**Who needs it and why**
- A research group runs a large planetary test rover in a sand yard. It wants a small four-wheeled, battery-driven scout rover to drive ahead and report whether the soil will bear the large one.
- We build it to order: one rover a year.

**Driving**
- 0.5 m/s on firm, level ground.
- Climb a firm 20° slope.
- Get over stones and ledges 80 mm high, with the other three wheels staying on the ground.
- Carry a further 6 kg at mid-deck.
- Run 1.2 h at a mean draw of 75 W from a 44.4 V battery.

**Sensing**
- Give soil strength against depth, down to 80 mm below the wheels.
- Watch how far the front wheels sink in.
- Aim the scanner and cameras from 40° up to 40° down, with the cameras at least 200 mm apart.

**Customer's units to fit**
- Laser scanner: 60 x 60 mm, 87 mm high, four M3 threads on a 40 mm square.
- Two cameras: 29 x 29 x 36 mm without lens, two M3 threads 16 mm apart underneath.
- Two soil-sensor computers: 170 x 56 mm boards, holes at 156 x 40 mm.

**Size and mass**
- Within 1,000 x 600 x 600 mm, cables included, to fit the transport crate.
- At most 16 kg with the soil sensors, so that one person can lift it.

**Surroundings and safety**
- Dry sand and dust, no rain.
- One stop button cuts every drive and leaves the computers running.

**Cost**
- At most €25,000 for bought parts and shop work, without the customer's units.
- Worn parts and electronics can be reached with hand tools.

The designer's answer:

## What the sand yard asks of it

I aim for 13.8 kg with the soil sensors. With the 6 kg load that makes 19.8 kg, or 194 N. A 20° slope pulls back with 194 × sin 20° = 66 N. The 80 mm ledge is the harder demand, and it settles the front wheels.

## Three choices that shape the rover

| Question | Chosen | Rejected | Why it loses |
|---|---|---|---|
| Getting onto an 80 mm ledge | Five-legged front wheels, 203 mm reach | Round wheels of the same reach | The edge meets the rim acos(123/203) = 53° from straight down and pushes back. A leg sets its foot on top. |
| Keeping four wheels down | Rear axle free to roll | Rigid frame | One wheel hangs in the air. |
| | | Sprung arms | The 6 kg load adds 43% to their sag. |
| Measuring soil | Cone driven by a hammer | Cone pushed in | Even the whole 135 N on a 15 mm cone gives only 0.76 MPa, too little for firm sand. |

The legs have a price: the front axle rises from 169 mm on two feet to 203 mm on one, so the cameras nod. The rear wheels are therefore round, 125 mm over eight grousers. On hard ground their axle moves at most 125 × (1 − cos 22.5°) = 9.5 mm.

## One drive, used four times

A 50 x 8 mm frameless motor turns a 100:1 strain wave gear. Its 0.25 N m lasting and 0.7 N m peak would give 25 and 70 N m before losses, so the gear's rating of 7.8 N m lasting and 28 N m peak is the limit. A crossed roller bearing carries the wheel.

| Axis | Needs | Has |
|---|---|---|
| Front wheel, starting over a foot on 20° | 45.6 N × 0.103 m + 16.6 N × 0.169 m = 7.5 N m, with a quarter of the weight on each wheel | 7.8 N m |
| Front wheel, foot on the ledge | 48.6 N × 0.156 m = 7.6 N m | 28 N m peak |
| Rear wheel, rear pair climbing alone | 66 N × 0.125 m / 2 = 4.1 N m | 7.8 N m |
| Sensor tilt | 0.6 kg, at most 60 mm off the axis: 0.35 N m | 1 N m |
| Probe feed | about 1 kg to lift: 10 N | 200 N |
| Hammer cam | about 0.25 N m, estimated | 0.6 N m |

Five 4 mm pins on a 25 mm circle drive each wheel. At 28 N m each takes 448 N, or 14 MPa over its 8 mm in the plastic. A steel sleeve takes the wheel screw's pull, and its flange nips the plastic by only 0.04 mm.

## Body and rear axle

Two decks, 52 mm apart, clamp the front drives' mounts between them. Each is 12 mm of foam between 0.5 mm laminate skins. The skins weigh about 1.4 kg/m²; solid laminate 13 mm thick would weigh 18. Solid blocks replace the foam around the front drives' screws.

The vented cover fills mid-deck, so the 6 kg load rides on a rack over it. Four 45 mm posts carry its 2.3 mm plate; they screw into the side trusses and spare the foam. With the load in the middle, 59 N × 156 mm / 4 = 2.3 N m bends the plate's two cross bars, which see 44 MPa. Its slots take two 25 mm straps, which aren't in the parts list yet.

The rear arm is 89 mm long and dropped 30°: 125 + 89 × sin 30° = 169.5 mm, which levels the deck when each front wheel stands on two feet. Two M6 screws clamp it at 27 mm radius. At 9 kN each and a friction of 0.15 they hold 73 N m. Axle load and both rear drives at peak ask for about 65. If the wheels wedge in reverse, the ground's push adds up to 20 and the clamp slips: it must be made to hold 85 N m, by larger screws or a pin.

The axle rolls 20° each way on two 20 x 32 x 7 bearings. Because its axis is inclined, the rear wheels differ in height by 356 × sin 20° × cos 30° = 105 mm. The shaft is 20 mm with a 14 mm bore. At peak it sees 61 N m, or 102 MPa. Its 303 steel yields at about 240, but fatigue at the sharp step behind the rear bearing is still to be worked out. Its rear bearing then carries about 2.2 kN, too near its static limit of 2.3 kN for a rough sum: the bearings must grow or sit further apart.

## Sounding the soil

A boom holds the penetrometer behind the rear axle. A lead screw lowers the whole probe by 159 mm, taking the cone's point 100 mm below the wheels. Inside, a cam lifts a 163 g hammer 12 mm against a spring and lets it fall, for an estimated 0.35 J. The rod slides 14 mm, and a magnetic sensor reads it. That gives depth per blow and stops the feed before it lifts the rover.

## Making one rover

Moulds for the two rear shells would take a good part of €25,000, so the shells are printed. Flat parts are cut by laser and the boom is sawn from stock profile. Only the rubber feet need a mould, one for all six.

| Pieces | Material | Process and what it asks |
|---|---|---|
| Drive housings | aluminium 6061-T6 | turned; bores and spigots on one axis |
| Output shafts, hubs | aluminium 7075-T6 | turned, holes milled |
| Hinge cheeks and block, drive mounts | aluminium 6061-T6 | milled; edge holes in a jig |
| Deck skins; cores | phenolic laminate; foam | laser; flat outlines |
| Case walls, brackets, grousers, side boxes, load rack | aluminium 5052-H32 | laser, bent where needed |
| Leg stars | acetal, 12 mm | laser, drilled; blended forks |
| Rear shells, cover, foot plates | ASA | printed; one flat face down |
| Feet | natural rubber | pressed in a two-part mould |
| Boom, post | aluminium 6063-T6 | sawn profile, drilled |
| Hammer, anvil; cam | 42CrMo4; 16MnCr5 | turned, hardened |

Motors, gear sets, bearings, servo, feed motor, computer, router and battery are bought.

## Leads and power

The rear leads run through the roll shaft's bore. It turns only 20° each way, so they twist and need no slip ring. A squeezed rubber disc shuts the hinge block's mouth round them. The tilting head's leads lie in loops. The stop button opens a relay that feeds all seven drives; the computers have their own supply. The button stands in the cover's roof, ahead of the load and 215 mm from the nearest wheel. On the rear beam it would be 50 mm from a wheel and 55 mm from the penetrometer, where a hand can be caught. The rack is notched to leave room for the hand.

## Assembly and service

1. Bond the decks; build the four drives.
2. Screw front drives, trusses and hinge cheeks to the lower deck, then the electronics.
3. Build the rear axle, pin it between the cheeks and lay in its leads.
4. Close the upper deck and set the rack's posts; add penetrometer, skins, side boxes, battery, cover, rack and head.
5. Fit the wheels, each with one M6 screw.

The battery comes out behind the nose skin. The cover opens over the boards once the rack is off, by four screws; a loop in the stop button's lead lets it rise 100 mm, to be unplugged. The hammer, cam and motor leave the tube as one cartridge, and a worn cone unscrews.

## Check against the brief

| Target | Verdict |
|---|---|
| 1,000 x 600 x 600 mm | Met as drawn: about 910 x 521 x 525 mm with the cable loop and the nose raised. That leaves 90 mm for a longer boom and 79 mm for longer drives. The higher case and its longer feed add 50 mm each to the height, so the probe must be lowered 60 mm for the crate: 525 + 100 − 60 = 565 mm. |
| 16 kg | Not shown: 13.8 kg is the aim. The pieces' weights must be added up, with the brakes, larger wheels and larger battery. |
| 6 kg load | Drive torque met on the level: 48.6 N × 0.103 m = 5.0 N m of 7.8 N m; open on the slope, as below. Deck to be tested. A rack carries the load over the vented cover. |
| 0.5 m/s | Met: 50 rpm at 125 mm gives 0.65 m/s at 48 V, so 0.60 at 44.4 V and 0.5 at 36.7 V, with the pack almost empty; the front wheels turn more slowly |
| 1.2 h at 75 W, 44.4 V | To be tested: 44.4 V × 2.1 Ah / 75 W = 1.24 h, with no reserve for ageing, so the pack and its bay must grow. What the brakes draw to stay open must come out of the same 75 W. |
| 20° slope | Torque not shown: the front wheels have only 4% to spare, on an even share of the aimed weight. To be worked out again from the pieces' weights and places, with the weight that the changes add. With the nose raised the tail clears the slope's foot by 5 mm, but it may scrape when the rear wheels also stand between grousers. The higher case in the next row ends that. Grip to be tested. |
| 80 mm ledge | Ledge to be tested: the round rear wheels must be helped up by the front. Missed for a stone that passes under the rover: the rear beam clears it by 1 mm at best, and the cone's point hangs at 59 mm. The rear wheels must grow, and the probe's case must sit further back to clear them at full roll. It must also sit 50 mm higher, on a longer feed: the point sinks about 22 mm with the nose raised and the rear wheels between grousers, which leaves 59 + 50 − 22 = 87 mm. The wheels' radius, the arm's angle, the boom's length and the loops of the probe's leads are still to be worked out together. |
| Three wheels stay down | Met with a front wheel on the ledge: (80 + 34) × 356 / 490 + 9.5 = 92 mm of 105 mm. With a rear one, front wheels out of step would cost 24 mm and the gaps between grousers up to 9.5 mm, which leaves only 105 − 24 − 9.5 = 71.5 mm. So the computer must bring the front legs into step before a ledge, by the wheels' angle sensors, and keep them so; the model has no such control yet. With it, this is met too: 105 − 9.5 = 95.5 mm. |
| Soil to 80 mm | Depth met: the last blow starts at 88 mm. Readings to be tested. |
| Front wheel sinkage | A camera and a range sensor look down at the soil inboard of each front wheel; accuracy to be tested |
| Tilt 40° each way, cameras 200 mm apart | Met: 45° and 246 mm |
| Customer's units | Met: their hole patterns are used |
| Stop button | Met: cuts all seven drives, and the computers' own supply stays on. Until the brakes are in, it can't hold the rover on a slope. |
| Sand and dust | To be tested: drives and roll joint are sealed, but the cooling vents are open, and the rack's posts pass the cover with 1 mm of play. The vents need filters, and the posts rubber rings. |
| €25,000 | Not costed: quotes for parts and shop work must settle it before release. Printed shells, laser-cut plates and stock profile serve it. |
| Hand-tool access | Met: screws throughout the service points |

Weak spots that must go:
- A leg sees an estimated 26 MPa at 7.8 N m, but would yield if wedged against 28 N m: 93 MPa, where acetal bears about 65. Its ribs must grow, or the front drives' peak torque be limited.
- The cone's point hangs 59 mm above the ground, so a taller stone between the wheels can hit it.
- The drives have no brakes, so the rover may creep on a slope when switched off, and run into someone. Each wheel drive needs a brake that grips without power, and must grow longer to take it. Still to be worked out are its torque, at least 7.5 N m / 100 = 0.075 N m at the motor, and its room round the angle sensor's rod.

Release waits for these and for the changes that the table and the section on the body and rear axle ask for. The model has none of these changes yet: it still shows the smaller rear wheels, the low probe case and drives without brakes.

design.py (build123d, millimetres) builds the pieces and their assembly, and ends with product, the parts list, where each made piece names the folder of its shop programs. Part 1 of 5:

FILE: design.py
"""Scout rover with its soil payload. +x is the rover's left, +y its tail; the front axle lies at y = 0."""
import math
from collections import defaultdict, namedtuple
from functools import cache

from build123d import *


# ---------------------------------------------------------------- main sizes
TRACK = 490
REAR_R = 125  # over the grousers
HINGE_Y, ARM, DROP = 443, 89, 30  # rear hinge behind the front axle; hinge to rear axle; angle that the arm is dropped
AXLE_Z = REAR_R + ARM * math.sin(math.radians(DROP))
ROLL = 20  # each way
TILT_Y, TILT_Z, TILT, TILT_RANGE = -16, 96, 35, 45  # sensor head: axis from the front axle, angle as it stands, travel about level
SLIP, PRESS, TIGHT = 0.03, 0.015, 0.005  # comes off every spigot; off the seat of a pressed outer ring (N7); goes on a shaft under an inner ring (k5)
PITCH = {2.5: 0.45, 3: 0.5, 4: 0.7, 5: 0.8, 6: 1.0}
CLEAR = {2.5: 2.9, 3: 3.4, 4: 4.5, 5: 5.5, 6: 6.6}
TAPPING, PILOT = 2.9, 2.3  # screw for plastics and its hole
CLINCH_D = 4.2  # hole for a self-clinching nut or standoff M3
SUNK_D, SUNK_H = 6.72, 1.86  # head of a countersunk screw M3, ISO 10642

# ---------------------------------------------------------------- wheel drive (z runs outward from the mount's face)
DRIVE_D, NECK_D, DRIVE_PCD = 64, 52, 58
MOUNT_W, MOUNT_T, MOUNT_BORE, MOUNT_SCREW_X = 72, 14, 42, 31
SHIELD_T, MOTOR_END, MOTOR_NOSE, GEAR_STEP, GEAR_END, CAP_END = 3, 30, 34, 54, 75.5, 84.5
STATOR_D, STATOR_SEAT, STACK, ROTOR_BORE, STATOR_Z = 50, 50.05, 8, 26, 21  # frameless motor 50 x 8, bonded
MOTOR_BEARING, LIP_D, REAR_BEARING_Z, FRONT_BEARING_Z = (8, 16, 5), 13.5, -1.5, 27.5  # bearing 688
SPLINE_D, SPLINE_W, SPLINE_PCD, SPLINE_Z = 50, 6, 44, 45  # strain wave set size 14
CUP_PD, CUP_ROOM, CUP_Z, CUP_BOSS, CUP_BOSS_T, CUP_BORE, CUP_PCD = 35.56, 38, 63.5, 23, 3, 11, 17
WAVE_BORE, WAVE_HUB, WAVE_L, WAVE_FLAT = 6, 14.6, 10, 2.7
OUTPUT_BEARING, OUTPUT_BEARING_Z, OUTPUT_END = (25, 41, 8), 66, 87.5  # crossed roller bearing
SEAL_D, SEAL_W, SEAL_Z, CAP_PCD = 40, 7, 77, 46.5  # shaft seal 25 x 40 x 7
ORING_BORE, ORING_CORD, ORING_Z, ORING_GROOVE = 48.4, 1, 32, 1.5
CLIP_T, CLIP_SLOT, OUTPUT_GROOVE, ROLL_GROOVE = 1.2, 1.3, 23.9, 19  # DIN 471
CLAMP_RING_T, ROD_D, ROD_SEAT = 1.52, 3, 9
DOWEL_D, DOWEL_SEAT, DOWEL_L, DOWEL_PCD, CUP_DOWEL_IN, HUB_DOWEL_IN = 3, 2.98, 8, 18.5, 5.2, 4.5  # two pins at each end of the output shaft carry the torque with the screws
CUP_DOWEL_ANGLE, CUP_DOWEL_HOLE, CUP_DOWEL_HEAD = 30, 3.02, 2.9  # a spigot centres the cup, so its pins' heads leave room for the scatter of the holes
MAGNET_D, MAGNET_T, MAGNET_GAP, MAGNET_SEAT = 8, 5, 0.5, 3  # 39 mT at the angle sensor, through its board
HOLDER_D, HOLDER_L, HOLDER_SEAT, HOLDER_SCREW_Z = 10, 11, 7, 6  # comes off the rod, so that a drive can be opened
HUB_START, HUB_SEAT, HUB_END, HUB_PCD = 85.5, 96, 120, 16
HUB_RIB_D, HUB_RIB_Z, HUB_FLUTES, HUB_FLUTE_D, HUB_FLUTE_Z = 42, (98, 112), 14, 5.556, 97.5
PIN_D, PIN_SEAT, PIN_L, PIN_PCD = 4, 3.98, 16, 25  # five pins drive each wheel
WHEEL_BORE, WHEEL_PILOT, WHEEL_FLANGE, WHEEL_FLANGE_T, WHEEL_NIP = 10, 2, 16, 1.6, 0.04  # a steel sleeve centres each wheel and takes its screw's pull; the flange only nips the plastic
BOARD_T, DRIVE_BOARD, DRIVE_BOARD_HOLES, BOARD_GAP = 1.6, (62, 50), (52, 42), 10
LEAD_PCD, LEAD_SLOT, MOTOR_LEAD_D = 29, (16, 8), 3  # the plugs of the motor's two leads pass these slots
LEAD_BUSH_WALL, LEAD_BUSH_END = 1.5, 3  # a slit bush shuts each slot, and its closed end grips the lead
MOTOR_PLUG_X, MOTOR_PLUG_Y, DRIVE_PLUG_Y, MICRO_FIT_H, HALL_PLUG_H = 13, -1.5, -17, 17.6, 8  # sockets on the drive board's open side, and their heights with the plugs in
TERMINAL_H = 7  # a lead runs down through its plug to the crimped terminal, this far above the board
WINDOW, WINDOW_R, WINDOW_Z, WINDOW_FLOOR = (20, 14), 3.5, 17, 30  # recess for the type plate

# ---------------------------------------------------------------- body (z from the front axle)
CORE_T, SKIN_T, GAP = 12, 0.5, 52
DECK_T = CORE_T + 2 * SKIN_T
TOP = GAP / 2 + DECK_T
NOSE_Y, NOSE_X, WAIST_X, TAIL_Y = -46, 119, 89, 458
DECK_CORNERS = [(NOSE_X, NOSE_Y, 12), (NOSE_X, 46, 15), (WAIST_X, 96, 30), (WAIST_X, 362, 30), (80, 428, 20), (58, TAIL_Y, 15)]  # x, y, radius
HATCH, HATCH_Y = (124, 266), 207  # under the cover; every board's screws lie within it
INSERT_D, INSERT_FLANGE, INSERT_FLANGE_T = 9, 13, 1
HARD_X, HARD_Y = 97, 42  # solid laminate takes the place of the foam outside and ahead of these, round the front drives' inserts
WRAP_T = 1  # the black skin round the decks
TRUSS_X, TRUSS_T, TRUSS_POSTS, TRUSS_POST_W, TRUSS_BAR = 78, 7.94, (114, 186, 294), 12, 5
COVER_Y, COVER_X, COVER_T, COVER_H = (69, 368), 91, 2, 32
COVER_FOOT, COVER_ROOF = (87, 90, 350), (53, 148, 328)  # half width, front and rear of the raised part
COVER_SCREWS = [(s * 74, y) for s in (-1, 1) for y in (80, 359)]
VENT, VENT_Y, LOUVRE, GRILLE_T, GRILLE_RIM = (92, 84), 278, (80, 44), 0.91, 9
STOP_AT = (0, 163)  # in the cover's roof, clear of the wheels and the penetrometer
RACK_POSTS, RACK_POST_L, RACK_STUD_IN, RACK_POST_WAY = [(s * TRUSS_X, y) for s in (-1, 1) for y in TRUSS_POSTS[1:]], 45, 8, 10  # the load's rack stands on the trusses, through the cover
RACK_X, RACK_Y, RACK_T, RACK_NOTCH, RACK_WINDOW, RACK_LOAD_Y = 88, (178, 320), 2.28, (45, 210), (70, 50), 265
RACK_Z = TOP + INSERT_FLANGE_T + RACK_POST_L
BOX_Y, BOX_Z, BOX_T, BOX_BEND = (106, 302), (-39, 35), 1.52, 3
BOX_POSTS = [(y, z) for y in (126, 282) for z in (-20, 20)]
BOX_STANDOFFS = (25, 40)
BOX_X = TRUSS_X + TRUSS_T / 2 + sum(BOX_STANDOFFS) + BOARD_T + BOX_T
BOX_CABLE_Y, BOX_CABLE_Z, BOX_CABLE_D = 234, -12, 16
TRAY_X, TRAY_Y, TRAY_T, TRAY_POST = 62, (66, 346), 1.21, 8
TRAY_SCREWS = [(s * 50, y) for s in (-1, 1) for y in (175, 205)] + [(0, 76), (0, 336)]
POWER_BOARD, POWER_HOLES, POWER_Y, ROUTER_POST = (110, 88), (100, 78), 118, 30
POWER_PLUGS = {"battery": (0, -36), "front drive": (55, -22), "rear drive": (34, 44), "controls": (-12, 39), "computer": (14, 39), "payload": (50.5, 22), "head": (-30, -39), "probe": (22, -38),
               "router": (36, -39), "5 V": (50, 10)}
COMPUTER, COMPUTER_HOLES, COMPUTER_Y = (110, 115), (100, 105), 278
IMU, IMU_HOLES, IMU_Y = (57, 42, 24), 48, 190
PACK, PACK_PLAY, CRADLE_WALL = (105, 70, 45), 4.5, 2.5  # one 12S pack lies across the nose, with room to swell
FOAM_PAD, FOAM_T, DOOR_PAD_T, BULKHEAD, BULKHEAD_T, CRUSH = (60, 30), 6, 10, (144, 51), 3.04, 9  # a plate behind the nose skin, and a padded gap behind that, take a knock
BATTERY_SCREWS, CRADLE_EAR_T, DOOR_X = [(s * 66, y) for s in (-1, 1) for y in (-22, 28)], 5, 64
XT30, XT30_AT = (5.2, 12, 10.2), (66, -16, 14)  # the battery's socket and its mouth, behind the nose skin
TAIL_WALL_Y, TAIL_WALL_X = 369, 87  # foam keeps the sand at the hinge from the boards
TAIL_LEADS = {"drive": ((-12, 12), 4.5), "controls": ((-4, 0), 2.5), "payload": ((21,), 7), "antenna": ((-60, 60), 2.5)}  # where the leads cross it, and their diameters
ACCESS_D, ACCESS_Y = 20, 442  # plugged hole over each pivot screw
WIDE_SLEEVE, SLIM_SLEEVE = (15, 18, 14, 22), (6, 9, 14, 12)  # rubber cable sleeves: bore, outside, length, flange
HEAD_CABLE_HOLE, LEG_CABLE_HOLE, ANTENNA = (-54, 46), (84, 46), (58, 406)
LEG_SENSOR_X, LEG_SENSOR_SCREW_Y, LEG_BLOCK, LEG_BLOCK_Y, LEG_PLATE_T = 108, 18, (26, 22, 34), -2, 4
RANGE_SENSOR, LEG_CAMERA = (18, 14, 20), (22, 16, 24)

# ---------------------------------------------------------------- hinge, roll joint and rear beam (y runs down the arm from the hinge)
BLOCK_W, BLOCK_H, BLOCK_Y, BLOCK_BORE = 50, 44, (-11, 45.5), 28
CHEEK_X, CHEEK_T, CHEEK_POSTS, CHEEK_EAR = BLOCK_W / 2 + 0.05, 11.8, (380, 428), 37
PIVOT_D, PIVOT_L, LOCK_R = 8, 12, 27  # shoulder screws; radius of the clamp screws
ROLL_BEARING, ROLL_BEARING_Y = (20, 32, 7), (10, 38.5)  # bearing 6804
ROLL_BORE, ROLL_SHOULDER, ROLL_FLANGE, ROLL_FLANGE_T, ROLL_PCD = 14, 23, 40, 4, 32
BUFFER_R, BUFFER_ANGLES, BUFFER_D, BUFFER_T, BUFFER_POCKET = 23.5, (42, 138, 222, 318), 8, 4, 4.5
DUST_DISC, DUST_DISC_T = (58, 24.5), 1  # closes the gap over the rear bearing and the buffers' tracks
LEAD_SEAL_D, LEAD_SEAL_T, LEAD_SEAL_DEEP = 37, 3, 2.5  # a rubber disc, squeezed by a cap, shuts the block's mouth round the rear leads
SEAL_LEADS = {"drive": ((-4, -3), (4, -3)), "controls": ((-5, 3.5), (0, 4))}  # where they pass it
HINGE_CAP, HINGE_CAP_T, HINGE_CAP_WINDOW, HINGE_CAP_SCREWS = (48, 42), 1.52, 20, (39, 33)
BEAM_X, BEAM_PLATE_T, BEAM_WALL_T, BEAM_BACK_T, BEAM_POST_D = 106, 3, 6.35, 1.52, 8
BEAM_H = GAP + 2 * BEAM_PLATE_T
BEAM_POSTS = [(s * 24, t * 22) for s in (-1, 1) for t in (-1, 1)]
BEAM_WALL_SCREW_Z = 6
SOCKET_AT, SWITCH_AT = (-52, -14), (-52, 16)

# ---------------------------------------------------------------- wheels
LEG, LEGS, STAR_T, STAR_HUB, RIB_W = 185, 5, 12, 18, 5
RIB = ((8, 14), (26, 92), (10, 178))  # middle line of one rib: root, belly, tip
ARCH_R, ARCH_END, TOOTH_R, TEETH, ARCH_TEETH = 82, (25.9, 104), 1.7, 7, 7
ROOT_R, FORK_R = 6.5, 2  # blends at the hub and where two ribs meet
TIP_W, TIP_H, TIP_SCREW_X = 30, 10, 8
FOOT_W, FOOT_AT, FOOT_R, FOOT_RIB_R, FOOT_RIBS, FOOT_HEEL = 27, 176, 27, 2.5, 11, 167
FOOT_CLAMP, FOOT_CLAMP_T, FOOT_BOSS_D, FOOT_SQUEEZE = (28, 12), 2, 6.5, 0.8  # a plate with two spacers holds each rubber foot
PLATE_FOOT, PLATE_FOOT_R, PLATE_FOOT_CROWN, PLATE_FEET = (-24, 36), 190, 100, (1, 3)  # ends, sole's height, its curve; legs that carry one
SHELL_R, SHELL_W, SHELL_T, SPOKES, SPOKE_W, SHELL_HUB = 105, 120, 2.5, 8, 7, 20
BAND_R, BAND_W, BAND_T, BAND_SEAM, BAND_CLOCK = 103.3, 20, 1.9, 0.4, 6.5  # BAND_CLOCK: from the seam to the first grouser
TAB_W, TAB_L, TAB_PLAY, SHELL_LIP = 6, 4, 0.4, 3.5  # each grouser's tab stands in the band, between the half shells
GROUSERS, HELIX, GROUSER_T, GROUSER_SEAT, GROUSER_SPAN, GROUSER_END_R, NOTCHES = 8, 45, 1.9, 105.8, 52, 113, 23
LUG_ANGLE, LUG_LEAN, LUG_W, LUG_L, BOSS_D, BOSS_L = 33, 5, 12, 12, 9, 9

# ---------------------------------------------------------------- sensor head (y runs back, z up from the tilt axis)
STAND_X, STAND_T, STAND_Y, STAND_EYE = 47, 3.04, (-29, 25), 17
STAND_SCREWS = [(s * 35, y) for s in (-1, 1) for y in (-19, 17)]
CRADLE_X, CRADLE_T, CRADLE_FLOOR, CRADLE_EYE = 33, 2.28, -16, 14
SCANNER, SCANNER_BASE, SCANNER_H, SCANNER_HOLES = 60, 34, 87, 40
PIVOT_BOSS_D, PIVOT_BOSS_T, HORN_PCD, BOSS_PCD = 26, 10, 16, 18
SERVO, SERVO_TOP, HORN_D = (36, 51, 36), 12, 22
SERVO_SCREWS = [(s * 12, z) for s in (-1, 1) for z in (-18, -34)]
BAR_Y, BAR_Z, BAR_D, BAR_WALL, BAR_L, COLLAR_D, COLLAR_T, COLLAR_PCD = 42, 4, 12, 2, 288, 26, 8, 20
CAMERA_X, CAMERA, CAMERA_Y, LENS_D, LENS_L, CAMERA_HOLES = 123, (29, 36), 50, 32, 38, 16
SEAT_D, SEAT_L, SEAT_FLATS = 19, 44, 16
CAMERA_LEAD_D, BAR_TIE_X = 3.5, 70  # a tie on the bar takes the pull off each camera's plug

# ---------------------------------------------------------------- penetrometer (z from the front axle)
SADDLE_H, SADDLE_T, SADDLE_BRIM, SADDLE_Y = 44, 2.28, 38, (372, TAIL_Y)
BOOM, BOOM_Z, BOOM_START, BOOM_BOLTS, PACKER_T, POST_L = 20, 69, 390, (404, 440), 9.53, 80
SADDLE_W = BOOM + 2 * (PACKER_T + SADDLE_T)
CASE_Y, CASE_X, CASE_Z, CASE_T, SHELF_T, PANE_T = (613, 691), 75, (-100, 125), 3.04, 7.94, 2  # the tail clears the foot of a 25 degree slope
GUSSET_T, GUSSET_BOLTS = 3.04, [(566, BOOM_Z), (596, BOOM_Z), (603, 46), (603, 22)]
POST_BOLTS = (34, -8)  # into slot nuts
PROBE_Y, TUBE_D, TUBE_BORE, TUBE_Z, PROBE_CAP_H = 643, 35, 32, (70, 296), 10
FEED_X, FEED_Y, GUIDE_X, GUIDE_D, GUIDE_SEAT = -47, 652, 45, 8, 5
SENSOR_PITCH = 0.5  # the barrels of the home switch and the rod sensor have the fine threads M5 x 0.5 and M6 x 0.5
HOME_Y, HOME_D, HOME_SET, HOME_L = 624, 5, 0.2, 26  # the home switch is set back in the shelf, and switches 0.8 before the carriage meets it
SHELF_Z, SHELF_X, STEPPER, STEPPER_L, STEPPER_HOLES, LEAD_L, LEAD = 74, -24, 42.3, 40, 31, 175, 2  # NEMA 17 with Tr8 x 2
STEPPER_ROOM, STEPPER_ROOM_R, STEPPER_ROOM_DEEP = 44, 6, 5.5  # the motor's end stands in a pocket of the roof, so that the feed has the case's whole height
CARRIAGE_Z, CARRIAGE_T, CARRIAGE_R, CARRIAGE_SLIT, NUT_PCD = 67, 18, 22.5, 5.2, 16
NUT_LUG_T, CARRIAGE_LIP, CARRIAGE_LIP_T = 6, 30, 1  # the lug runs under the shelf; the probe stands on the lip
GAUGE_X, GAUGE_D, GAUGE_L, GAUGE_IN = 23, 6, 37, 14  # reads the soil rod's slide through the tube
NOSE_FLANGE, NOSE_GUIDE, NOSE_BORE, PLUG_D = 2, 16, 19, TUBE_BORE - 0.25
SOIL_ROD_D, ROD_PLAY, CONE_D, CONE_FLATS, CONE_WAY = 10, 14, 15, 13, 18  # the rod flies on freely after a blow
CONE_OUT = 11  # raised, only the hardened point stands out, and the case's floor backs the cone against a knock
PAD_T, RING_MAGNET, STOP_RING, STOP_RING_T = 3, (18, 10.1, 3), (30, 20), 6  # rubber stops the rod and the hammer
ANVIL_D, ANVIL_H, FOLLOW = 18, 10, 2  # the hammer follows the raised anvil this far
HAMMER_D, HAMMER_L, HAMMER_BORE, HAMMER_FLOOR, HAMMER_VENT, HAMMER_PIN_Z, HAMMER_PIN_L = 31.7, 46, 25, 16, 8, 40, 8
LIFT, CAM_D, CAM_BASE, STEM_D, STEM_HEAD = 12, 18.9, 4, 12, 3
CAM_RAMP, CAM_LOW = 270, 50  # degrees of the helical ramp and of the low land before it; the ramp climbs at 19 degrees
OVERRUN = 2  # stays under the hammer's pin at the blow, so that the cam doesn't take it
CAM_H = CAM_BASE + OVERRUN + LIFT
SKIRT_D, SKIRT_BORE, CAM_GUIDE_T = 24.4, 19, 6  # a bronze sleeve bears the cam and guides the hammer's pin
SPRING_D, SPRING_WIRE, SPRING_L, SPRING_FREE = 29, 1.8, 24, 54
MOTOR_SEAT_T, HAMMER_MOTOR_PCD = 8, 22  # planetary gear motor 28
NOSE_Z = TUBE_Z[0] - NOSE_FLANGE
PAD_Z = NOSE_Z + NOSE_GUIDE + 1
ANVIL_Z = PAD_Z + PAD_T + RING_MAGNET[2]
HAMMER_Z = ANVIL_Z + ANVIL_H + ROD_PLAY - FOLLOW + LIFT
NOSE_TOP = HAMMER_Z - LIFT - STOP_RING_T
CAM_Z = HAMMER_Z + HAMMER_PIN_Z - PIN_D / 2 - CAM_H
SPRING_TOP = HAMMER_Z + HAMMER_L + SPRING_L
MOTOR_SEAT_Z = SPRING_TOP + CAM_GUIDE_T
CONE_Z, CONE_H = CASE_Z[0] - CONE_OUT, CONE_D / 2 / math.tan(math.radians(30)) + 14
SOIL_ROD_Z = (CONE_Z + CONE_H, ANVIL_Z)
FEED_UP = SHELF_Z - CARRIAGE_Z - NUT_LUG_T
FEED_DOWN = CARRIAGE_Z - CASE_Z[0] - SHELF_T  # takes the point 100 below the ground; the last blow starts at 88

# ================================================================ shared features
UP, DOWN, LEFT, RIGHT, BACK, FRONT = (0, 0, 1), (0, 0, -1), (1, 0, 0), (-1, 0, 0), (0, 1, 0), (0, -1, 0)
ON, UNDER = (Align.CENTER, Align.CENTER, Align.MIN), (Align.CENTER, Align.CENTER, Align.MAX)
Holes = namedtuple("Holes", "kind d depth way spots sink fine", defaults=[0, 0])  # kind: through, flat, blind, pointed, tap, tap through, ream, ream through; sink: diameter of a countersink; fine: pitch of a fine thread


def polar(r, angle):
    return r * math.cos(math.radians(angle)), r * math.sin(math.radians(angle))


def circle_of(pcd, count, z, start=0):
    return [(*polar(pcd / 2, start + k * 360 / count), z) for k in range(count)]


def corners(size, x=0, y=0):
    return [(x + s * size[0] / 2, y + t * size[1] / 2) for s in (-1, 1) for t in (-1, 1)]


def pitch_of(holes):
    return holes.fine or PITCH[holes.d]


def pilot_of(holes):
    """Diameter and depth of the drill that goes before a tap or reamer."""
    if holes.kind.startswith("tap"):
        return round(holes.d - pitch_of(holes), 2), holes.depth + 3 * pitch_of(holes)
    return round(holes.d - 0.2, 1), holes.depth + 1


def drill(*tables):
    """Cuts tables of holes into the part that is being built."""
    for holes in tables:
        with Locations(*[Plane(spot, z_dir=holes.way) for spot in holes.spots]):
            Cylinder(holes.d / 2, holes.depth, align=ON, mode=Mode.SUBTRACT)
            if holes.kind in ("tap", "ream"):
                d, depth = pilot_of(holes)
                Cylinder(d / 2, depth, align=ON, mode=Mode.SUBTRACT)
            if holes.sink:
                Cone(holes.sink / 2, 0, holes.sink / 2, align=ON, mode=Mode.SUBTRACT)
            if holes.kind == "pointed":
                with Locations((0, 0, holes.depth)):
                    Cone(holes.d / 2, 0, 0.3 * holes.d, align=ON, mode=Mode.SUBTRACT)


def stepped(z, *steps, edge=0.3, bore=False):
    """(radius, z) along a row of (diameter, end) steps from z, with every outer corner chamfered."""
    way, line = -1 if bore else 1, []
    for k, (d, end) in enumerate(steps):
        r = d / 2
        rises = [not 0 <= j < len(steps) or way * (d - steps[j][0]) > 2.5 * edge for j in (k - 1, k + 1)]
        line += [(r - way * edge, z), (r, z + edge)] if rises[0] else [(r, z)]
        line += [(r, end - edge), (r - way * edge, end)] if rises[1] else [(r, end)]
        z = end
    return line


def section(outside, inside=None):
    """Half section of a round piece, to be revolved about z."""
    with BuildSketch(Plane.XZ) as half:
        Polygon(*outside, *reversed(inside or [(0, outside[0][1]), (0, outside[-1][1])]), align=None)
    return half.sketch


def rounded(points):
    """A polygon of (x, y, corner radius)."""
    with BuildSketch() as shape:
        with BuildLine():
            Polyline(*[p[:2] for p in points], close=True)
        make_face()
        for x, y, r in points:
            if r:
                fillet(shape.vertices().sort_by_distance((x, y, 0))[0], r)
    return shape.sketch


def channel(half, floor, top, t, radius):
    """Section of a U bent from sheet: half its inside width, the inside of its floor, the top of its legs."""
    return rounded([(-half - t, top, 0), (-half - t, floor - t, radius + t), (half + t, floor - t, radius + t), (half + t, top, 0),
                    (half, top, 0), (half, floor, radius), (-half, floor, radius), (-half, top, 0)])


def sleeve(outer, bore, length, z=0):
    with BuildPart() as ring:
        with BuildSketch(Plane.XY.offset(z)):
            Circle(outer / 2)
            Circle(bore / 2, mode=Mode.SUBTRACT)
        extrude(amount=length)
    return ring.part


def plate(size, t, radius, holes, d):
    with BuildPart() as flat:
        with BuildSketch():
            RectangleRounded(*size, radius)
            with Locations(*holes):
                Circle(d / 2, mode=Mode.SUBTRACT)
        extrude(amount=t)
    return flat.part


# ================================================================ wheel drive
MOUNT_SCREWS = [polar(DRIVE_PCD / 2, a) for a in (25, 155, 205, 335)]
MOTOR_HOUSING_OUTSIDE = stepped(SHIELD_T, (DRIVE_D, MOTOR_END), (SPLINE_D - SLIP, MOTOR_NOSE), edge=0.4)
MOTOR_HOUSING_INSIDE = stepped(SHIELD_T, (STATOR_SEAT, STATOR_Z), (STATOR_D - 2, FRONT_BEARING_Z - 1), (MOTOR_BEARING[1] - PRESS, FRONT_BEARING_Z + MOTOR_BEARING[2]), (LIP_D, MOTOR_NOSE), bore=True)
MOTOR_HOUSING_HOLES = [Holes("tap", 3, 9.5, UP, [(x, y, SHIELD_T) for x, y in MOUNT_SCREWS]), Holes("tap", 3, 7.5, DOWN, circle_of(DRIVE_PCD, 6, MOTOR_END))]


def make_motor_housing():
    with BuildPart() as housing:
        revolve(section(MOTOR_HOUSING_OUTSIDE, MOTOR_HOUSING_INSIDE), Axis.Z)
        add(sleeve(DRIVE_D, ORING_BORE, ORING_GROOVE, ORING_Z - ORING_GROOVE / 2), mode=Mode.SUBTRACT)
        with BuildSketch(Plane((0, WINDOW_FLOOR, WINDOW_Z), x_dir=LEFT, z_dir=BACK)):
            RectangleRounded(*WINDOW, WINDOW_R)
        extrude(amount=DRIVE_D / 2, mode=Mode.SUBTRACT)
        drill(*MOTOR_HOUSING_HOLES)
    return housing.part


GEAR_HOUSING_OUTSIDE = stepped(MOTOR_END, (DRIVE_D, GEAR_STEP), (NECK_D, GEAR_END), edge=0.4)
GEAR_HOUSING_INSIDE = stepped(MOTOR_END, (SPLINE_D, SPLINE_Z), (CUP_ROOM, OUTPUT_BEARING_Z), (OUTPUT_BEARING[1], GEAR_END), edge=0.4, bore=True)
GEAR_HOUSING_HOLES = [Holes("through", 3.5, GEAR_STEP - MOTOR_END, UP, circle_of(DRIVE_PCD, 6, MOTOR_END)), Holes("tap", 3, 7, UP, circle_of(SPLINE_PCD, 6, SPLINE_Z, 30)),
                      Holes("tap", 2.5, 8, DOWN, circle_of(CAP_PCD, 6, GEAR_END))]


def make_gear_housing():
    with BuildPart() as housing:
        revolve(section(GEAR_HOUSING_OUTSIDE, GEAR_HOUSING_INSIDE), Axis.Z)
        drill(*GEAR_HOUSING_HOLES)
    return housing.part


CAP_START, CAP_FACE = OUTPUT_BEARING_Z + OUTPUT_BEARING[2], GEAR_END + 0.1  # the spigot presses the bearing's split ring shut; flange sealant fills the gap
BEARING_CAP_OUTSIDE = stepped(CAP_START, (OUTPUT_BEARING[1] - SLIP, CAP_FACE), (NECK_D, CAP_END))
BEARING_CAP_INSIDE = stepped(CAP_START, (35, SEAL_Z), (SEAL_D, CAP_END), edge=0.4, bore=True)
BEARING_CAP_HOLES = [Holes("through", CLEAR[2.5], CAP_END - CAP_FACE, DOWN, circle_of(CAP_PCD, 6, CAP_END))]


def make_bearing_cap():
    with BuildPart() as cap:
        revolve(section(BEARING_CAP_OUTSIDE, BEARING_CAP_INSIDE), Axis.Z)
        drill(*BEARING_CAP_HOLES)
    return cap.part


END_SHIELD_OUTSIDE = stepped(-3, (MOUNT_BORE - SLIP, 0), (DRIVE_D, SHIELD_T), (STATOR_SEAT - SLIP, SHIELD_T + 2))
END_SHIELD_INSIDE = stepped(-3, (LIP_D, REAR_BEARING_Z - 0.15), (MOTOR_BEARING[1], SHIELD_T + 2), bore=True)
END_SHIELD_HOLES = [Holes("through", CLEAR[3], SHIELD_T, DOWN, [(x, y, SHIELD_T) for x, y in MOUNT_SCREWS])]


def make_end_shield():
    with BuildPart() as shield:
        revolve(section(END_SHIELD_OUTSIDE, END_SHIELD_INSIDE), Axis.Z)
        with BuildSketch():  # ways for the motor's leads
            with PolarLocations(LEAD_PCD / 2, 2):
                SlotOverall(*LEAD_SLOT, rotation=90)
        extrude(amount=SHIELD_T + 2, both=True, mode=Mode.SUBTRACT)
        drill(*END_SHIELD_HOLES)
    return shield.part


WAVE_Z = SPLINE_Z - WAVE_L
MOTOR_SHAFT_OUTSIDE = stepped(REAR_BEARING_Z - 1, (MOTOR_BEARING[0] + TIGHT, REAR_BEARING_Z + MOTOR_BEARING[2]), (10.4, STATOR_Z - STACK - 2), (ROTOR_BORE - SLIP, STATOR_Z + 2), (ROTOR_BORE + 2, STATOR_Z + 3.5),
                              (10.4, FRONT_BEARING_Z), (MOTOR_BEARING[0] + TIGHT, WAVE_Z), (WAVE_BORE - 0.01, SPLINE_Z), edge=0.25)
MOTOR_SHAFT_INSIDE = [(ROD_D / 2 + 0.3, REAR_BEARING_Z - 1), (ROD_D / 2 + 0.3, SPLINE_Z)]


def make_motor_shaft():
    with BuildPart() as shaft:
        revolve(section(MOTOR_SHAFT_OUTSIDE, MOTOR_SHAFT_INSIDE), Axis.Z)
        with Locations((0, 0, WAVE_Z + 0.3)), PolarLocations(WAVE_FLAT + 1, 2, 0, 180):  # flats for the set screws
            Box(2, WAVE_BORE, WAVE_L, align=ON, mode=Mode.SUBTRACT)
    return shaft.part


OUTPUT_START = CUP_Z - 2.5
OUTPUT_SHAFT_OUTSIDE = stepped(OUTPUT_START, (CUP_BORE - SLIP, CUP_Z), (30, OUTPUT_BEARING_Z), (OUTPUT_BEARING[0] + TIGHT, OUTPUT_END), edge=0.4)
CUP_DOWELS, HUB_DOWELS = circle_of(DOWEL_PCD, 2, CUP_Z, CUP_DOWEL_ANGLE), [(*polar(DOWEL_PCD / 2, a), OUTPUT_END) for a in (126, 270)]
OUTPUT_SHAFT_BORE = Holes("ream", ROD_D + SLIP, ROD_SEAT, UP, [(0, 0, OUTPUT_START)])
OUTPUT_SHAFT_HOLES = [Holes("tap", 4, 8.5, UP, circle_of(CUP_PCD, 6, CUP_Z)), Holes("ream", DOWEL_SEAT, CUP_DOWEL_IN, UP, CUP_DOWELS),
                      Holes("tap", 4, 8.5, DOWN, circle_of(HUB_PCD, LEGS, OUTPUT_END, 90)), Holes("ream", DOWEL_SEAT, HUB_DOWEL_IN, DOWN, HUB_DOWELS)]


def make_output_shaft():
    with BuildPart() as shaft:
        revolve(section(OUTPUT_SHAFT_OUTSIDE), Axis.Z)
        add(sleeve(30, OUTPUT_GROOVE, CLIP_SLOT, CAP_START), mode=Mode.SUBTRACT)
        drill(OUTPUT_SHAFT_BORE, *OUTPUT_SHAFT_HOLES)
    return shaft.part


WHEEL_HUB_OUTSIDE = stepped(HUB_START, (HUB_RIB_D - 2, HUB_RIB_Z[0]), (HUB_RIB_D, HUB_RIB_Z[1]), (2 * STAR_HUB - 1, HUB_END), edge=0.5)
HUB_FLOOR = HUB_END - WHEEL_PILOT  # the wheel's sleeve stands on it
WHEEL_HUB_HOLES = [Holes("flat", 7.5, HUB_END - HUB_SEAT, DOWN, circle_of(HUB_PCD, LEGS, HUB_END, 90)), Holes("through", CLEAR[4], HUB_SEAT - OUTPUT_END, DOWN, circle_of(HUB_PCD, LEGS, HUB_SEAT, 90)),
                   Holes("ream", PIN_SEAT, PIN_L / 2, DOWN, circle_of(PIN_PCD, LEGS, HUB_END, 270)), Holes("tap", 6, 12, DOWN, [(0, 0, HUB_FLOOR)]),
                   Holes("ream", DOWEL_D + SLIP, DOWEL_L - HUB_DOWEL_IN + 0.5, UP, HUB_DOWELS)]
HUB_RECESS = [(0, OUTPUT_END), (OUTPUT_BEARING[0] / 2 + SLIP / 2, OUTPUT_END), (OUTPUT_BEARING[0] / 2 + SLIP / 2, HUB_START + 0.4), (OUTPUT_BEARING[0] / 2 + SLIP / 2 + 0.4, HUB_START)]


def make_wheel_hub():
    with BuildPart() as hub:
        revolve(section(WHEEL_HUB_OUTSIDE, HUB_RECESS[::-1] + [(0, HUB_END)]), Axis.Z)
        with Locations((0, 0, HUB_FLUTE_Z)), PolarLocations(HUB_RIB_D / 2, HUB_FLUTES):
            Cylinder(HUB_FLUTE_D / 2, HUB_END - HUB_FLUTE_Z, align=ON, mode=Mode.SUBTRACT)
        drill(Holes("flat", WHEEL_BORE, WHEEL_PILOT, DOWN, [(0, 0, HUB_END)]), *WHEEL_HUB_HOLES)
    return hub.part


WHEEL_SEAT = HUB_END + STAR_T - WHEEL_NIP + WHEEL_FLANGE_T  # under the head of the wheel's screw
WHEEL_SLEEVE_OUTSIDE = stepped(HUB_FLOOR, (WHEEL_BORE - SLIP, WHEEL_SEAT - WHEEL_FLANGE_T), (WHEEL_FLANGE, WHEEL_SEAT))
WHEEL_SLEEVE_BORE = Holes("through", CLEAR[6], WHEEL_SEAT - HUB_FLOOR, UP, [(0, 0, HUB_FLOOR)])


def make_wheel_sleeve():
    with BuildPart() as bush:
        revolve(section(WHEEL_SLEEVE_OUTSIDE), Axis.Z)
        drill(WHEEL_SLEEVE_BORE)
    return bush.part


def wheel_holes(z):
    """For the sleeve and the five pins, from the face that lies on the hub."""
    return [Holes("ream through", WHEEL_BORE, STAR_T, UP, [(0, 0, z)]), Holes("pointed", PIN_D + 0.1, PIN_L / 2 + 0.5, UP, circle_of(PIN_PCD, LEGS, z, 270))]


def make_clamp_ring():
    with BuildPart() as ring:
        with BuildSketch():
            Circle(CUP_BOSS / 2 + 1)
            Circle(CUP_BORE / 2 - 1.5, mode=Mode.SUBTRACT)
            with PolarLocations(CUP_PCD / 2, 6):
                Circle(CLEAR[4] / 2, mode=Mode.SUBTRACT)
        extrude(amount=CLAMP_RING_T)
    return ring.part


MAGNET_Z = -MOUNT_T - BOARD_GAP + MAGNET_GAP
HOLDER_Z = MAGNET_Z + MAGNET_T - MAGNET_SEAT
ROD_Z = (HOLDER_Z + HOLDER_L - HOLDER_SEAT, OUTPUT_START + ROD_SEAT)  # it bottoms at both ends, which sets the magnet's gap
ENCODER_ROD_OUTSIDE = stepped(0, (ROD_D, ROD_Z[1] - ROD_Z[0]))


def make_encoder_rod():
    with BuildPart() as rod:
        revolve(section(ENCODER_ROD_OUTSIDE), Axis.Z)
    return rod.part


HOLDER_OUTSIDE = stepped(0, (HOLDER_D, HOLDER_L))
HOLDER_HOLES = [Holes("flat", ROD_D + 0.1, HOLDER_SEAT, DOWN, [(0, 0, HOLDER_L)]), Holes("flat", MAGNET_D + 0.1, MAGNET_SEAT, UP, [(0, 0, 0)])]
HOLDER_SCREW_HOLE = Holes("tap through", 3, HOLDER_D, RIGHT, [(HOLDER_D / 2, 0, HOLDER_SCREW_Z)])


def make_magnet_holder():
    with BuildPart() as holder:
        revolve(section(HOLDER_OUTSIDE), Axis.Z)
        drill(*HOLDER_HOLES, HOLDER_SCREW_HOLE)
    return holder.part


MOUNT_FACE_HOLES = [Holes("through", CLEAR[3], MOUNT_T, UP, [(x, y, -MOUNT_T) for x, y in MOUNT_SCREWS]), Holes("tap", 3, 7.5, UP, [(x, y, -MOUNT_T) for x, y in corners(DRIVE_BOARD_HOLES)])]
MOUNT_EDGE_HOLES = [*[Holes("tap", 4, 9, (0, -s, 0), [(t * MOUNT_SCREW_X, s * GAP / 2, -MOUNT_T / 2) for t in (-1, 1)]) for s in (-1, 1)],
                    *[Holes("tap", 4, 9.5, (-s, 0, 0), [(s * MOUNT_W / 2, t * BEAM_WALL_SCREW_Z, -MOUNT_T / 2) for t in (-1, 1)]) for s in (-1, 1)]]


def make_drive_mount():
    with BuildPart() as mount:
        with BuildSketch():
            Rectangle(MOUNT_W, GAP)
            Circle(MOUNT_BORE / 2, mode=Mode.SUBTRACT)
        extrude(amount=-MOUNT_T)
        chamfer(mount.edges().filter_by(GeomType.CIRCLE).sort_by(Axis.Z)[-1], 0.4)
        drill(*MOUNT_FACE_HOLES, *MOUNT_EDGE_HOLES)
    return mount.part


def make_drive_board():
    return plate(DRIVE_BOARD, BOARD_T, 2, corners(DRIVE_BOARD_HOLES), 3.2)


# ================================================================ body
CHEEK_SCREW_X = round(CHEEK_X + CHEEK_T / 2)
MOUNT_INSERTS = [(s * (NOSE_X - MOUNT_T / 2), t * MOUNT_SCREW_X) for s in (-1, 1) for t in (-1, 1)]
TRUSS_INSERTS = [(s * TRUSS_X, y) for s in (-1, 1) for y in TRUSS_POSTS]
CHEEK_INSERTS = [(s * CHEEK_SCREW_X, y) for s in (-1, 1) for y in CHEEK_POSTS]
PLAIN_INSERTS = MOUNT_INSERTS + TRUSS_INSERTS + CHEEK_INSERTS
UPPER_TAPPED = COVER_SCREWS + [(x, y + TILT_Y) for x, y in STAND_SCREWS]
LOWER_TAPPED = TRAY_SCREWS + BATTERY_SCREWS
LEG_SENSOR_SCREWS = [(s * LEG_SENSOR_X, t * LEG_SENSOR_SCREW_Y) for s in (-1, 1) for t in (-1, 1)]


@cache
def deck_outline():
    return rounded(DECK_CORNERS + [(-x, y, r) for x, y, r in reversed(DECK_CORNERS)])


def hard_point(play=0):
    """The left front corner of a deck."""
    with BuildSketch() as corner:
        add(rounded([(HARD_X - play, NOSE_Y - 1, 0), (NOSE_X + 1, NOSE_Y - 1, 0), (NOSE_X + 1, HARD_Y + play, 0), (HARD_X - play, HARD_Y + play, 4)]))
    return corner.sketch


def deck_layer(upper, t):
    with BuildPart() as layer:
        with BuildSketch():
            add(deck_outline())
            if t == CORE_T:
                add([hard_point(0.1), mirror(hard_point(0.1), Plane.YZ, mode=Mode.PRIVATE)], mode=Mode.SUBTRACT)
            elif not upper:
                with Locations(*LEG_SENSOR_SCREWS):
                    Circle(CLEAR[4] / 2, mode=Mode.SUBTRACT)
            with Locations(*PLAIN_INSERTS, *(UPPER_TAPPED if upper else LOWER_TAPPED)):
                Circle(INSERT_D / 2 + 0.05, mode=Mode.SUBTRACT)
            if upper:
                with Locations((0, HATCH_Y)):
                    RectangleRounded(*HATCH, 6, mode=Mode.SUBTRACT)
                with Locations((0, TAIL_Y)):  # slot over the hinge
                    RectangleRounded(36, 92, 8, mode=Mode.SUBTRACT)
                with Locations(HEAD_CABLE_HOLE):
                    Circle(WIDE_SLEEVE[1] / 2 + 0.05, mode=Mode.SUBTRACT)
                with Locations(*[(s * ANTENNA[0], ANTENNA[1]) for s in (-1, 1)]):
                    Circle(INSERT_D / 2 + 0.05, mode=Mode.SUBTRACT)
            else:
                with Locations((0, TAIL_Y)):  # the hinge block drops through here
                    RectangleRounded(BLOCK_W + 2, 40, 2, mode=Mode.SUBTRACT)
                with Locations(*[(s * LEG_CABLE_HOLE[0], LEG_CABLE_HOLE[1]) for s in (-1, 1)]):
                    Circle(SLIM_SLEEVE[1] / 2 + 0.05, mode=Mode.SUBTRACT)
        extrude(amount=t)
    return layer.part


def make_upper_deck_skin():
    return deck_layer(True, SKIN_T)


def make_upper_deck_core():
    return deck_layer(True, CORE_T)


def make_lower_deck_skin():
    return deck_layer(False, SKIN_T)


def make_lower_deck_core():
    return deck_layer(False, CORE_T)


DECK_BLOCK_TAPS = Holes("tap through", 4, CORE_T, DOWN, [(x, y, CORE_T / 2) for x, y in LEG_SENSOR_SCREWS if x > 0])


def deck_block(*tables):
    with BuildPart() as block:
        with BuildSketch():
            add(hard_point())
            add(deck_outline(), mode=Mode.INTERSECT)
            with Locations(*MOUNT_INSERTS):
                Circle(INSERT_D / 2 + 0.05, mode=Mode.SUBTRACT)
        extrude(amount=CORE_T / 2, both=True)
        drill(*tables)
    return block.part


def make_upper_deck_block():
    return deck_block()


def make_lower_deck_block():
    return deck_block(DECK_BLOCK_TAPS)


INSERT_OUTSIDE = stepped(-DECK_T, (INSERT_D, 0), (INSERT_FLANGE, INSERT_FLANGE_T), edge=0.2)  # the flange is bonded to a skin


def deck_insert(bore):
    with BuildPart() as insert:
        revolve(section(INSERT_OUTSIDE), Axis.Z)
        Hole(bore / 2)
    return insert.part


def make_plain_insert():
    return deck_insert(CLEAR[4])


def make_tapped_insert():
    return deck_insert(4)


def wrap(y0, y1, x0):
    """The black skin round the decks, between y0 and y1 and left of x0, notched for the drives."""
    with BuildPart() as skin:
        with BuildSketch(Plane.XY.offset(-TOP)):
            add(deck_outline())
            offset(amount=WRAP_T)
            add(deck_outline(), mode=Mode.SUBTRACT)
            with Locations((x0, y0)):
                Rectangle(TRACK, y1 - y0, align=Align.MIN, mode=Mode.INTERSECT)
        extrude(amount=2 * TOP)
        Cylinder(DRIVE_D / 2 + 0.4, TRACK, rotation=(0, 90, 0), mode=Mode.SUBTRACT)
    return skin.part


def make_nose_skin():
    with BuildPart() as skin:
        add(wrap(NOSE_Y - 2, -0.2, -TRACK / 2))
        drill(Holes("through", 3.2, WRAP_T, BACK, [(s * DOOR_X, NOSE_Y - WRAP_T, 0) for s in (-1, 1)]))
    return skin.part


def make_nose_bulkhead():
    return plate(BULKHEAD, BULKHEAD_T, 3, [(s * DOOR_X, 0) for s in (-1, 1)], CLEAR[3])


def access_place(s):
    """On the outside of the skin's slant at the tail, with z pointing outward."""
    (x0, y0, _), (x1, y1, _) = DECK_CORNERS[-2:]
    out = Vector(s * (y1 - y0), x0 - x1, 0).normalized()
    return Plane(Vector(s * (x0 + (x1 - x0) * (ACCESS_Y - y0) / (y1 - y0)), ACCESS_Y, 0) + out * WRAP_T, x_dir=UP, z_dir=out).location


def make_left_skin():
    with BuildPart() as skin:
        add(wrap(0.2, TAIL_Y + 2, CHEEK_X + CHEEK_T + 0.5))
        drill(Holes("through", 9, WRAP_T, LEFT, [(WAIST_X, y, z) for y, z in BOX_POSTS]), Holes("through", BOX_CABLE_D, WRAP_T, LEFT, [(WAIST_X, BOX_CABLE_Y, BOX_CABLE_Z)]))
        with Locations(access_place(1)):
            Cylinder(ACCESS_D / 2, 4 * WRAP_T, mode=Mode.SUBTRACT)
    return skin.part


def make_right_skin():
    return mirror(make_left_skin(), Plane.YZ)


def make_tail_bulkhead():
    """Lies flat, with y up. The leads are laid in its notches before the upper deck goes on."""
    with BuildPart() as wall:
        with BuildSketch():
            Rectangle(2 * TAIL_WALL_X, GAP)
            for xs, d in TAIL_LEADS.values():
                with Locations(*[(x, GAP / 2) for x in xs]):
                    SlotOverall(2 * d, d, rotation=90, mode=Mode.SUBTRACT)
        extrude(amount=FOAM_T)
    return wall.part


TRUSS_FACE_HOLES = [Holes("tap through", 3, TRUSS_T, DOWN, [(y, z, TRUSS_T / 2) for y, z in BOX_POSTS])]
TRUSS_EDGE_HOLES = [Holes("tap", 4, 9, (0, -s, 0), [(y, s * GAP / 2, 0) for y in TRUSS_POSTS]) for s in (-1, 1)]

def make_side_truss():
    """Lies flat: x runs along the body, y is up. A plain window in front, a cross of braces behind."""
    first, middle, last = TRUSS_POSTS
    h, a, b, r = GAP / 2 - TRUSS_BAR, middle + TRUSS_POST_W / 2, BOX_POSTS[-1][0] - TRUSS_BAR, 2.6
    c, slope = (a + b) / 2, 2 * h / (b - a)
    dy = TRUSS_BAR / 2 * math.hypot(1, slope)
    dx = dy / slope
    with BuildPart() as truss:
        with BuildSketch(Plane.XY.offset(-TRUSS_T / 2)):
            with Locations(((first + last) / 2, 0)):
                Rectangle(last - first + TRUSS_POST_W, GAP)
            add(rounded([(BOX_POSTS[0][0] + TRUSS_BAR, -h, 8), (middle - TRUSS_POST_W / 2, -h, 8), (middle - TRUSS_POST_W / 2, h, 8), (BOX_POSTS[0][0] + TRUSS_BAR, h, 8)]), mode=Mode.SUBTRACT)
            for s, end in ((-1, a), (1, b)):
                add(rounded([(a + dx, s * h, r), (c, s * dy, r), (b - dx, s * h, r)][::s]), mode=Mode.SUBTRACT)
                add(rounded([(end, h - dy, r), (c + s * dx, 0, r), (end, dy - h, r)][::s]), mode=Mode.SUBTRACT)
        extrude(amount=TRUSS_T)
        drill(*TRUSS_FACE_HOLES, *TRUSS_EDGE_HOLES)
    return truss.part


COVER_SLOPE = math.degrees(math.atan2(COVER_H - COVER_T, COVER_ROOF[1] - COVER_FOOT[1]))
VENT_AT = Pos(0, VENT_Y, COVER_H)
LOUVRE_AT = Pos(0, (COVER_FOOT[1] + COVER_ROOF[1]) / 2, (COVER_H + COVER_T) / 2) * Rot(COVER_SLOPE, 0, 0)


def grille_screws(size):
    return corners((size[0] - GRILLE_RIM, size[1] - GRILLE_RIM))


def cover_hump(wall):
    with BuildPart() as hump:
        for (x, front, rear), z in ((COVER_FOOT, COVER_T), (COVER_ROOF, COVER_H)):
            with BuildSketch(Plane.XY.offset(z - wall)):
                with Locations((0, (front + rear) / 2)):
                    RectangleRounded(2 * x - wall, rear - front - wall, 8)
        loft(ruled=True)
    return hump.part


def make_cover():
    with BuildPart() as cover:
        with BuildSketch():
            with Locations((0, sum(COVER_Y) / 2)):
                RectangleRounded(2 * COVER_X, COVER_Y[1] - COVER_Y[0], 6)
            with Locations(*COVER_SCREWS):
                Circle(CLEAR[4] / 2, mode=Mode.SUBTRACT)
        extrude(amount=COVER_T)
        add(cover_hump(0))
        add(cover_hump(COVER_T), mode=Mode.SUBTRACT)
        for place, size in ((VENT_AT, VENT), (LOUVRE_AT, LOUVRE)):
            with Locations(place):
                Box(size[0] - 2 * GRILLE_RIM, size[1] - 2 * GRILLE_RIM, 4 * COVER_T, mode=Mode.SUBTRACT)
                with Locations(*[(x, y, -1) for x, y in grille_screws(size)]):
                    Cylinder(3.5, 8, align=UNDER)
                    Cylinder(PILOT / 2, 18, mode=Mode.SUBTRACT)
        drill(Holes("through", 16.2, COVER_T, DOWN, [(*STOP_AT, COVER_H)]), Holes("through", RACK_POST_WAY, COVER_H, UP, lifted(RACK_POSTS, 0)))
    return cover.part


def grille(size, columns, pitch):
    wide, high = size[0] - 2 * GRILLE_RIM, size[1] - 2 * GRILLE_RIM
    with BuildPart() as sheet:
        with BuildSketch():
            RectangleRounded(*size, 4)
            with GridLocations((wide + 2) / columns, pitch, columns, round(high / pitch)):
                SlotOverall((wide + 2) / columns - 2, pitch / 2, mode=Mode.SUBTRACT)
            with Locations(*grille_screws(size)):
                Circle(1.6, mode=Mode.SUBTRACT)
        extrude(amount=GRILLE_T)
    return sheet.part


def make_vent_grille():
    return grille(VENT, 2, 5)


def make_louvre_grille():
    return grille(LOUVRE, 2, 5)


def make_load_rack():
    """Its notch leaves room for a hand at the stop button; straps pass the slots at its sides."""
    (front, rear), (x, y) = RACK_Y, RACK_NOTCH
    with BuildPart() as rack:
        with BuildSketch():
            add(rounded([(-RACK_X, front, 6), (-x, front, 6), (-x, y, 10), (x, y, 10), (x, front, 6), (RACK_X, front, 6), (RACK_X, rear, 6), (-RACK_X, rear, 6)]))
            with Locations((0, RACK_LOAD_Y)):
                RectangleRounded(*RACK_WINDOW, 10, mode=Mode.SUBTRACT)
            with Locations(*RACK_POSTS):
                Circle(CLEAR[4] / 2, mode=Mode.SUBTRACT)
            with Locations(*[(s * 80, b) for s in (-1, 1) for b in (222, 262)]):
                SlotOverall(28, 5, rotation=90, mode=Mode.SUBTRACT)
        extrude(amount=RACK_T)
    return rack.part


BOX_SIZE, BOX_DEEP = (BOX_Y[1] - BOX_Y[0], BOX_Z[1] - BOX_Z[0]), BOX_X - WAIST_X - WRAP_T - 0.3


def make_side_box():
    """Lies on its outer face, open side up."""
    (a, b), bend = BOX_SIZE, BOX_BEND + BOX_T
    with BuildPart() as box:
        for plane, across, along in ((Plane.XZ, a, b), (Plane.YZ, b, a)):
            with BuildSketch(plane):
                add(channel(across / 2 - BOX_T, BOX_T, BOX_DEEP, BOX_T, BOX_BEND))
            extrude(amount=along / 2 - bend - 0.3, both=True)
            with BuildSketch(plane):  # above their bends the walls run on into the corners
                with Locations((0, (BOX_DEEP + bend + BOX_T) / 2)), GridLocations(across - BOX_T, 0, 2, 1):
                    Rectangle(BOX_T, BOX_DEEP - bend - BOX_T)
            extrude(amount=along / 2 - BOX_T - 0.3, both=True)
        drill(Holes("through", CLEAR[3], BOX_T, UP, [(y - sum(BOX_Y) / 2, z - sum(BOX_Z) / 2, 0) for y, z in BOX_POSTS]))
    return box.part


TRAY_POSTS = corners(POWER_HOLES, 0, POWER_Y) + corners(COMPUTER_HOLES, 0, COMPUTER_Y)
IMU_SCREWS = [(s * IMU_HOLES / 2, IMU_Y) for s in (-1, 1)]


def make_equipment_tray():
    with BuildPart() as tray:
        with BuildSketch():
            with Locations((0, sum(TRAY_Y) / 2)):
                RectangleRounded(2 * TRAY_X, TRAY_Y[1] - TRAY_Y[0], 6)
            with Locations((0, POWER_Y + 4), (0, COMPUTER_Y)):
                RectangleRounded(80, 70, 10, mode=Mode.SUBTRACT)
            with Locations(*TRAY_SCREWS):
                Circle(CLEAR[4] / 2, mode=Mode.SUBTRACT)
            with Locations(*TRAY_POSTS, *IMU_SCREWS):  # self-clinching standoffs M3
                Circle(CLINCH_D / 2, mode=Mode.SUBTRACT)
        extrude(amount=TRAY_T)
    return tray.part


def make_power_board():
    (side, y), (x, rear) = POWER_PLUGS["front drive"], POWER_PLUGS["rear drive"]
    with BuildPart() as board:
        add(plate(POWER_BOARD, BOARD_T, 3, corners(POWER_HOLES), 3.2))
        with Locations(*[(s * a, b) for s in (-1, 1) for a, b in ((side - 4.6, y), (x, rear - 4.6))]):  # pegs of the Micro-Fit sockets
            Hole(1.5)
    return board.part


BAY_X, BAY_FRONT = PACK[0] / 2 + PACK_PLAY, NOSE_Y + BULKHEAD_T
PACK_Y, PACK_Z = BAY_FRONT + CRUSH + PACK[1] / 2, -GAP / 2 + CRADLE_WALL
DOOR_HOLES = Holes("flat", 4, 6, BACK, [(s * DOOR_X, BAY_FRONT, 0) for s in (-1, 1)])  # for heat-set inserts M3


def make_battery_cradle():
    """Open at the top and at the front, where the bulkhead shuts it and bears on its walls."""
    floor, length, (x, y, z) = -GAP / 2, CRUSH + PACK[1], XT30_AT
    with BuildPart() as cradle:
        with Locations((0, BAY_FRONT + (length + CRADLE_WALL) / 2, floor)):
            Box(2 * (BAY_X + CRADLE_WALL), length + CRADLE_WALL, GAP - 2, align=ON)
        with Locations(*[(s * DOOR_X, BAY_FRONT + 6, floor) for s in (-1, 1)]):
            Box(10, 12, GAP / 2 + 5, align=ON)
        with Locations(*[(a - math.copysign(1, a), b, floor) for a, b in BATTERY_SCREWS]):
            Box(14, 18, CRADLE_EAR_T, align=ON)
        with Locations((x - 1, y + XT30[1] / 2 + 1, z)):  # holds the battery's socket
            Box(XT30[0] + 8, XT30[1] - 2, XT30[2] + 5)
        with Locations(XT30_AT):
            Box(XT30[0] + 0.2, 3 * XT30[1], XT30[2] + 0.2, mode=Mode.SUBTRACT)
        with Locations((0, BAY_FRONT + length / 2, PACK_Z)):
            Box(2 * BAY_X, length, GAP, align=ON, mode=Mode.SUBTRACT)
        with Locations((0, BAY_FRONT, z)):  # ways for the pack's lead and for fingers
            Box(2 * DOOR_X, 2 * (CRUSH + 10), 14, mode=Mode.SUBTRACT)
        drill(Holes("through", CLEAR[4], CRADLE_EAR_T, UP, [(a, b, floor) for a, b in BATTERY_SCREWS]), DOOR_HOLES)
    return cradle.part


def foam_pad(t):
    with BuildPart() as pad:
        with BuildSketch():
            RectangleRounded(*FOAM_PAD, 3)
        extrude(amount=t)
    return pad.part


def make_battery_pad():
    return foam_pad(FOAM_T)


def make_door_pad():
    return foam_pad(DOOR_PAD_T)


LEG_CAMERA_Z, RANGE_SENSOR_Z = -20, -LEG_BLOCK[2] + 3


def make_leg_sensor_housing():
    """Hangs from z = 0."""
    front = LEG_BLOCK_Y - LEG_BLOCK[1] / 2
    with BuildPart() as housing:
        with BuildSketch():
            RectangleRounded(LEG_BLOCK[0], 2 * LEG_SENSOR_SCREW_Y + 12, 4)
        extrude(amount=-LEG_PLATE_T)
        with BuildSketch():
            with Locations((0, LEG_BLOCK_Y)):
                RectangleRounded(*LEG_BLOCK[:2], 3)
        extrude(amount=-LEG_BLOCK[2])
        with Locations((0, LEG_BLOCK_Y, RANGE_SENSOR_Z + RANGE_SENSOR[2] / 2)):
            Box(RANGE_SENSOR[0] + 0.4, RANGE_SENSOR[1], LEG_BLOCK[2], align=UNDER, mode=Mode.SUBTRACT)
        drill(Holes("through", CLEAR[4], LEG_PLATE_T, DOWN, [(0, s * LEG_SENSOR_SCREW_Y, 0) for s in (-1, 1)]),
              Holes("through", CLEAR[3], LEG_BLOCK[1], BACK, [(0, front, LEG_CAMERA_Z + 6)]), Holes("through", CLEAR[3], 5, BACK, [(0, front, RANGE_SENSOR_Z + 3)]))
    return housing.part


# ================================================================ hinge, roll joint, rear beam
CHEEK_FACE_HOLES = [Holes("ream through", PIVOT_D + 0.03, CHEEK_T, DOWN, [(0, 0, CHEEK_T)])]
CHEEK_EDGE_HOLES = [Holes("tap", 4, 13, (0, -s, 0), [(y - HINGE_Y, s * GAP / 2, CHEEK_T / 2) for y in CHEEK_POSTS]) for s in (-1, 1)]


def make_hinge_cheek():
    """Lies flat with the pivot at the origin: x runs to the tail, y is up."""
    front, h, tail = CHEEK_POSTS[0] - HINGE_Y - 7, GAP / 2, TAIL_Y - HINGE_Y
    with BuildPart() as cheek:
        with BuildSketch():
            add(rounded([(front, -h, 0), (CHEEK_EAR - 4, -h, 8), (CHEEK_EAR + 2, 6, 14), (tail, h, 6), (front, h, 0)]))
            with Locations((sum(CHEEK_POSTS) / 2 - HINGE_Y, 0)):
                RectangleRounded(CHEEK_POSTS[1] - CHEEK_POSTS[0] - 14, GAP - 14, 6, mode=Mode.SUBTRACT)
            SlotArc(CenterArc((0, 0), LOCK_R, -DROP, DROP), CLEAR[6], mode=Mode.SUBTRACT)
        extrude(amount=CHEEK_T)
        drill(*CHEEK_FACE_HOLES, *CHEEK_EDGE_HOLES)
    return cheek.part


BUFFERS = [polar(BUFFER_R, a) for a in BUFFER_ANGLES]
BUFFER_PIN_L, BUFFER_PIN_OUT, BLOCK_SEAT = 12, 5, ROLL_BEARING[1] - PRESS
BLOCK_PIN_HOLES = [Holes("ream", PIN_SEAT, BUFFER_PIN_L - BUFFER_PIN_OUT, FRONT, [(x, BLOCK_Y[1], z) for x, z in BUFFERS])]
BLOCK_CAP_HOLES = Holes("tap", 3, 7.5, BACK, [(x, BLOCK_Y[0], z) for x, z in corners(HINGE_CAP_SCREWS)])
BLOCK_SEAL_SEAT = Holes("flat", LEAD_SEAL_D + 1, LEAD_SEAL_DEEP, BACK, [(0, BLOCK_Y[0], 0)])
BLOCK_SIDE_HOLES = [Holes("tap through", 6, 12, (-s, 0, 0), [(s * BLOCK_W / 2, y, 0) for y in (0, LOCK_R)]) for s in (-1, 1)]
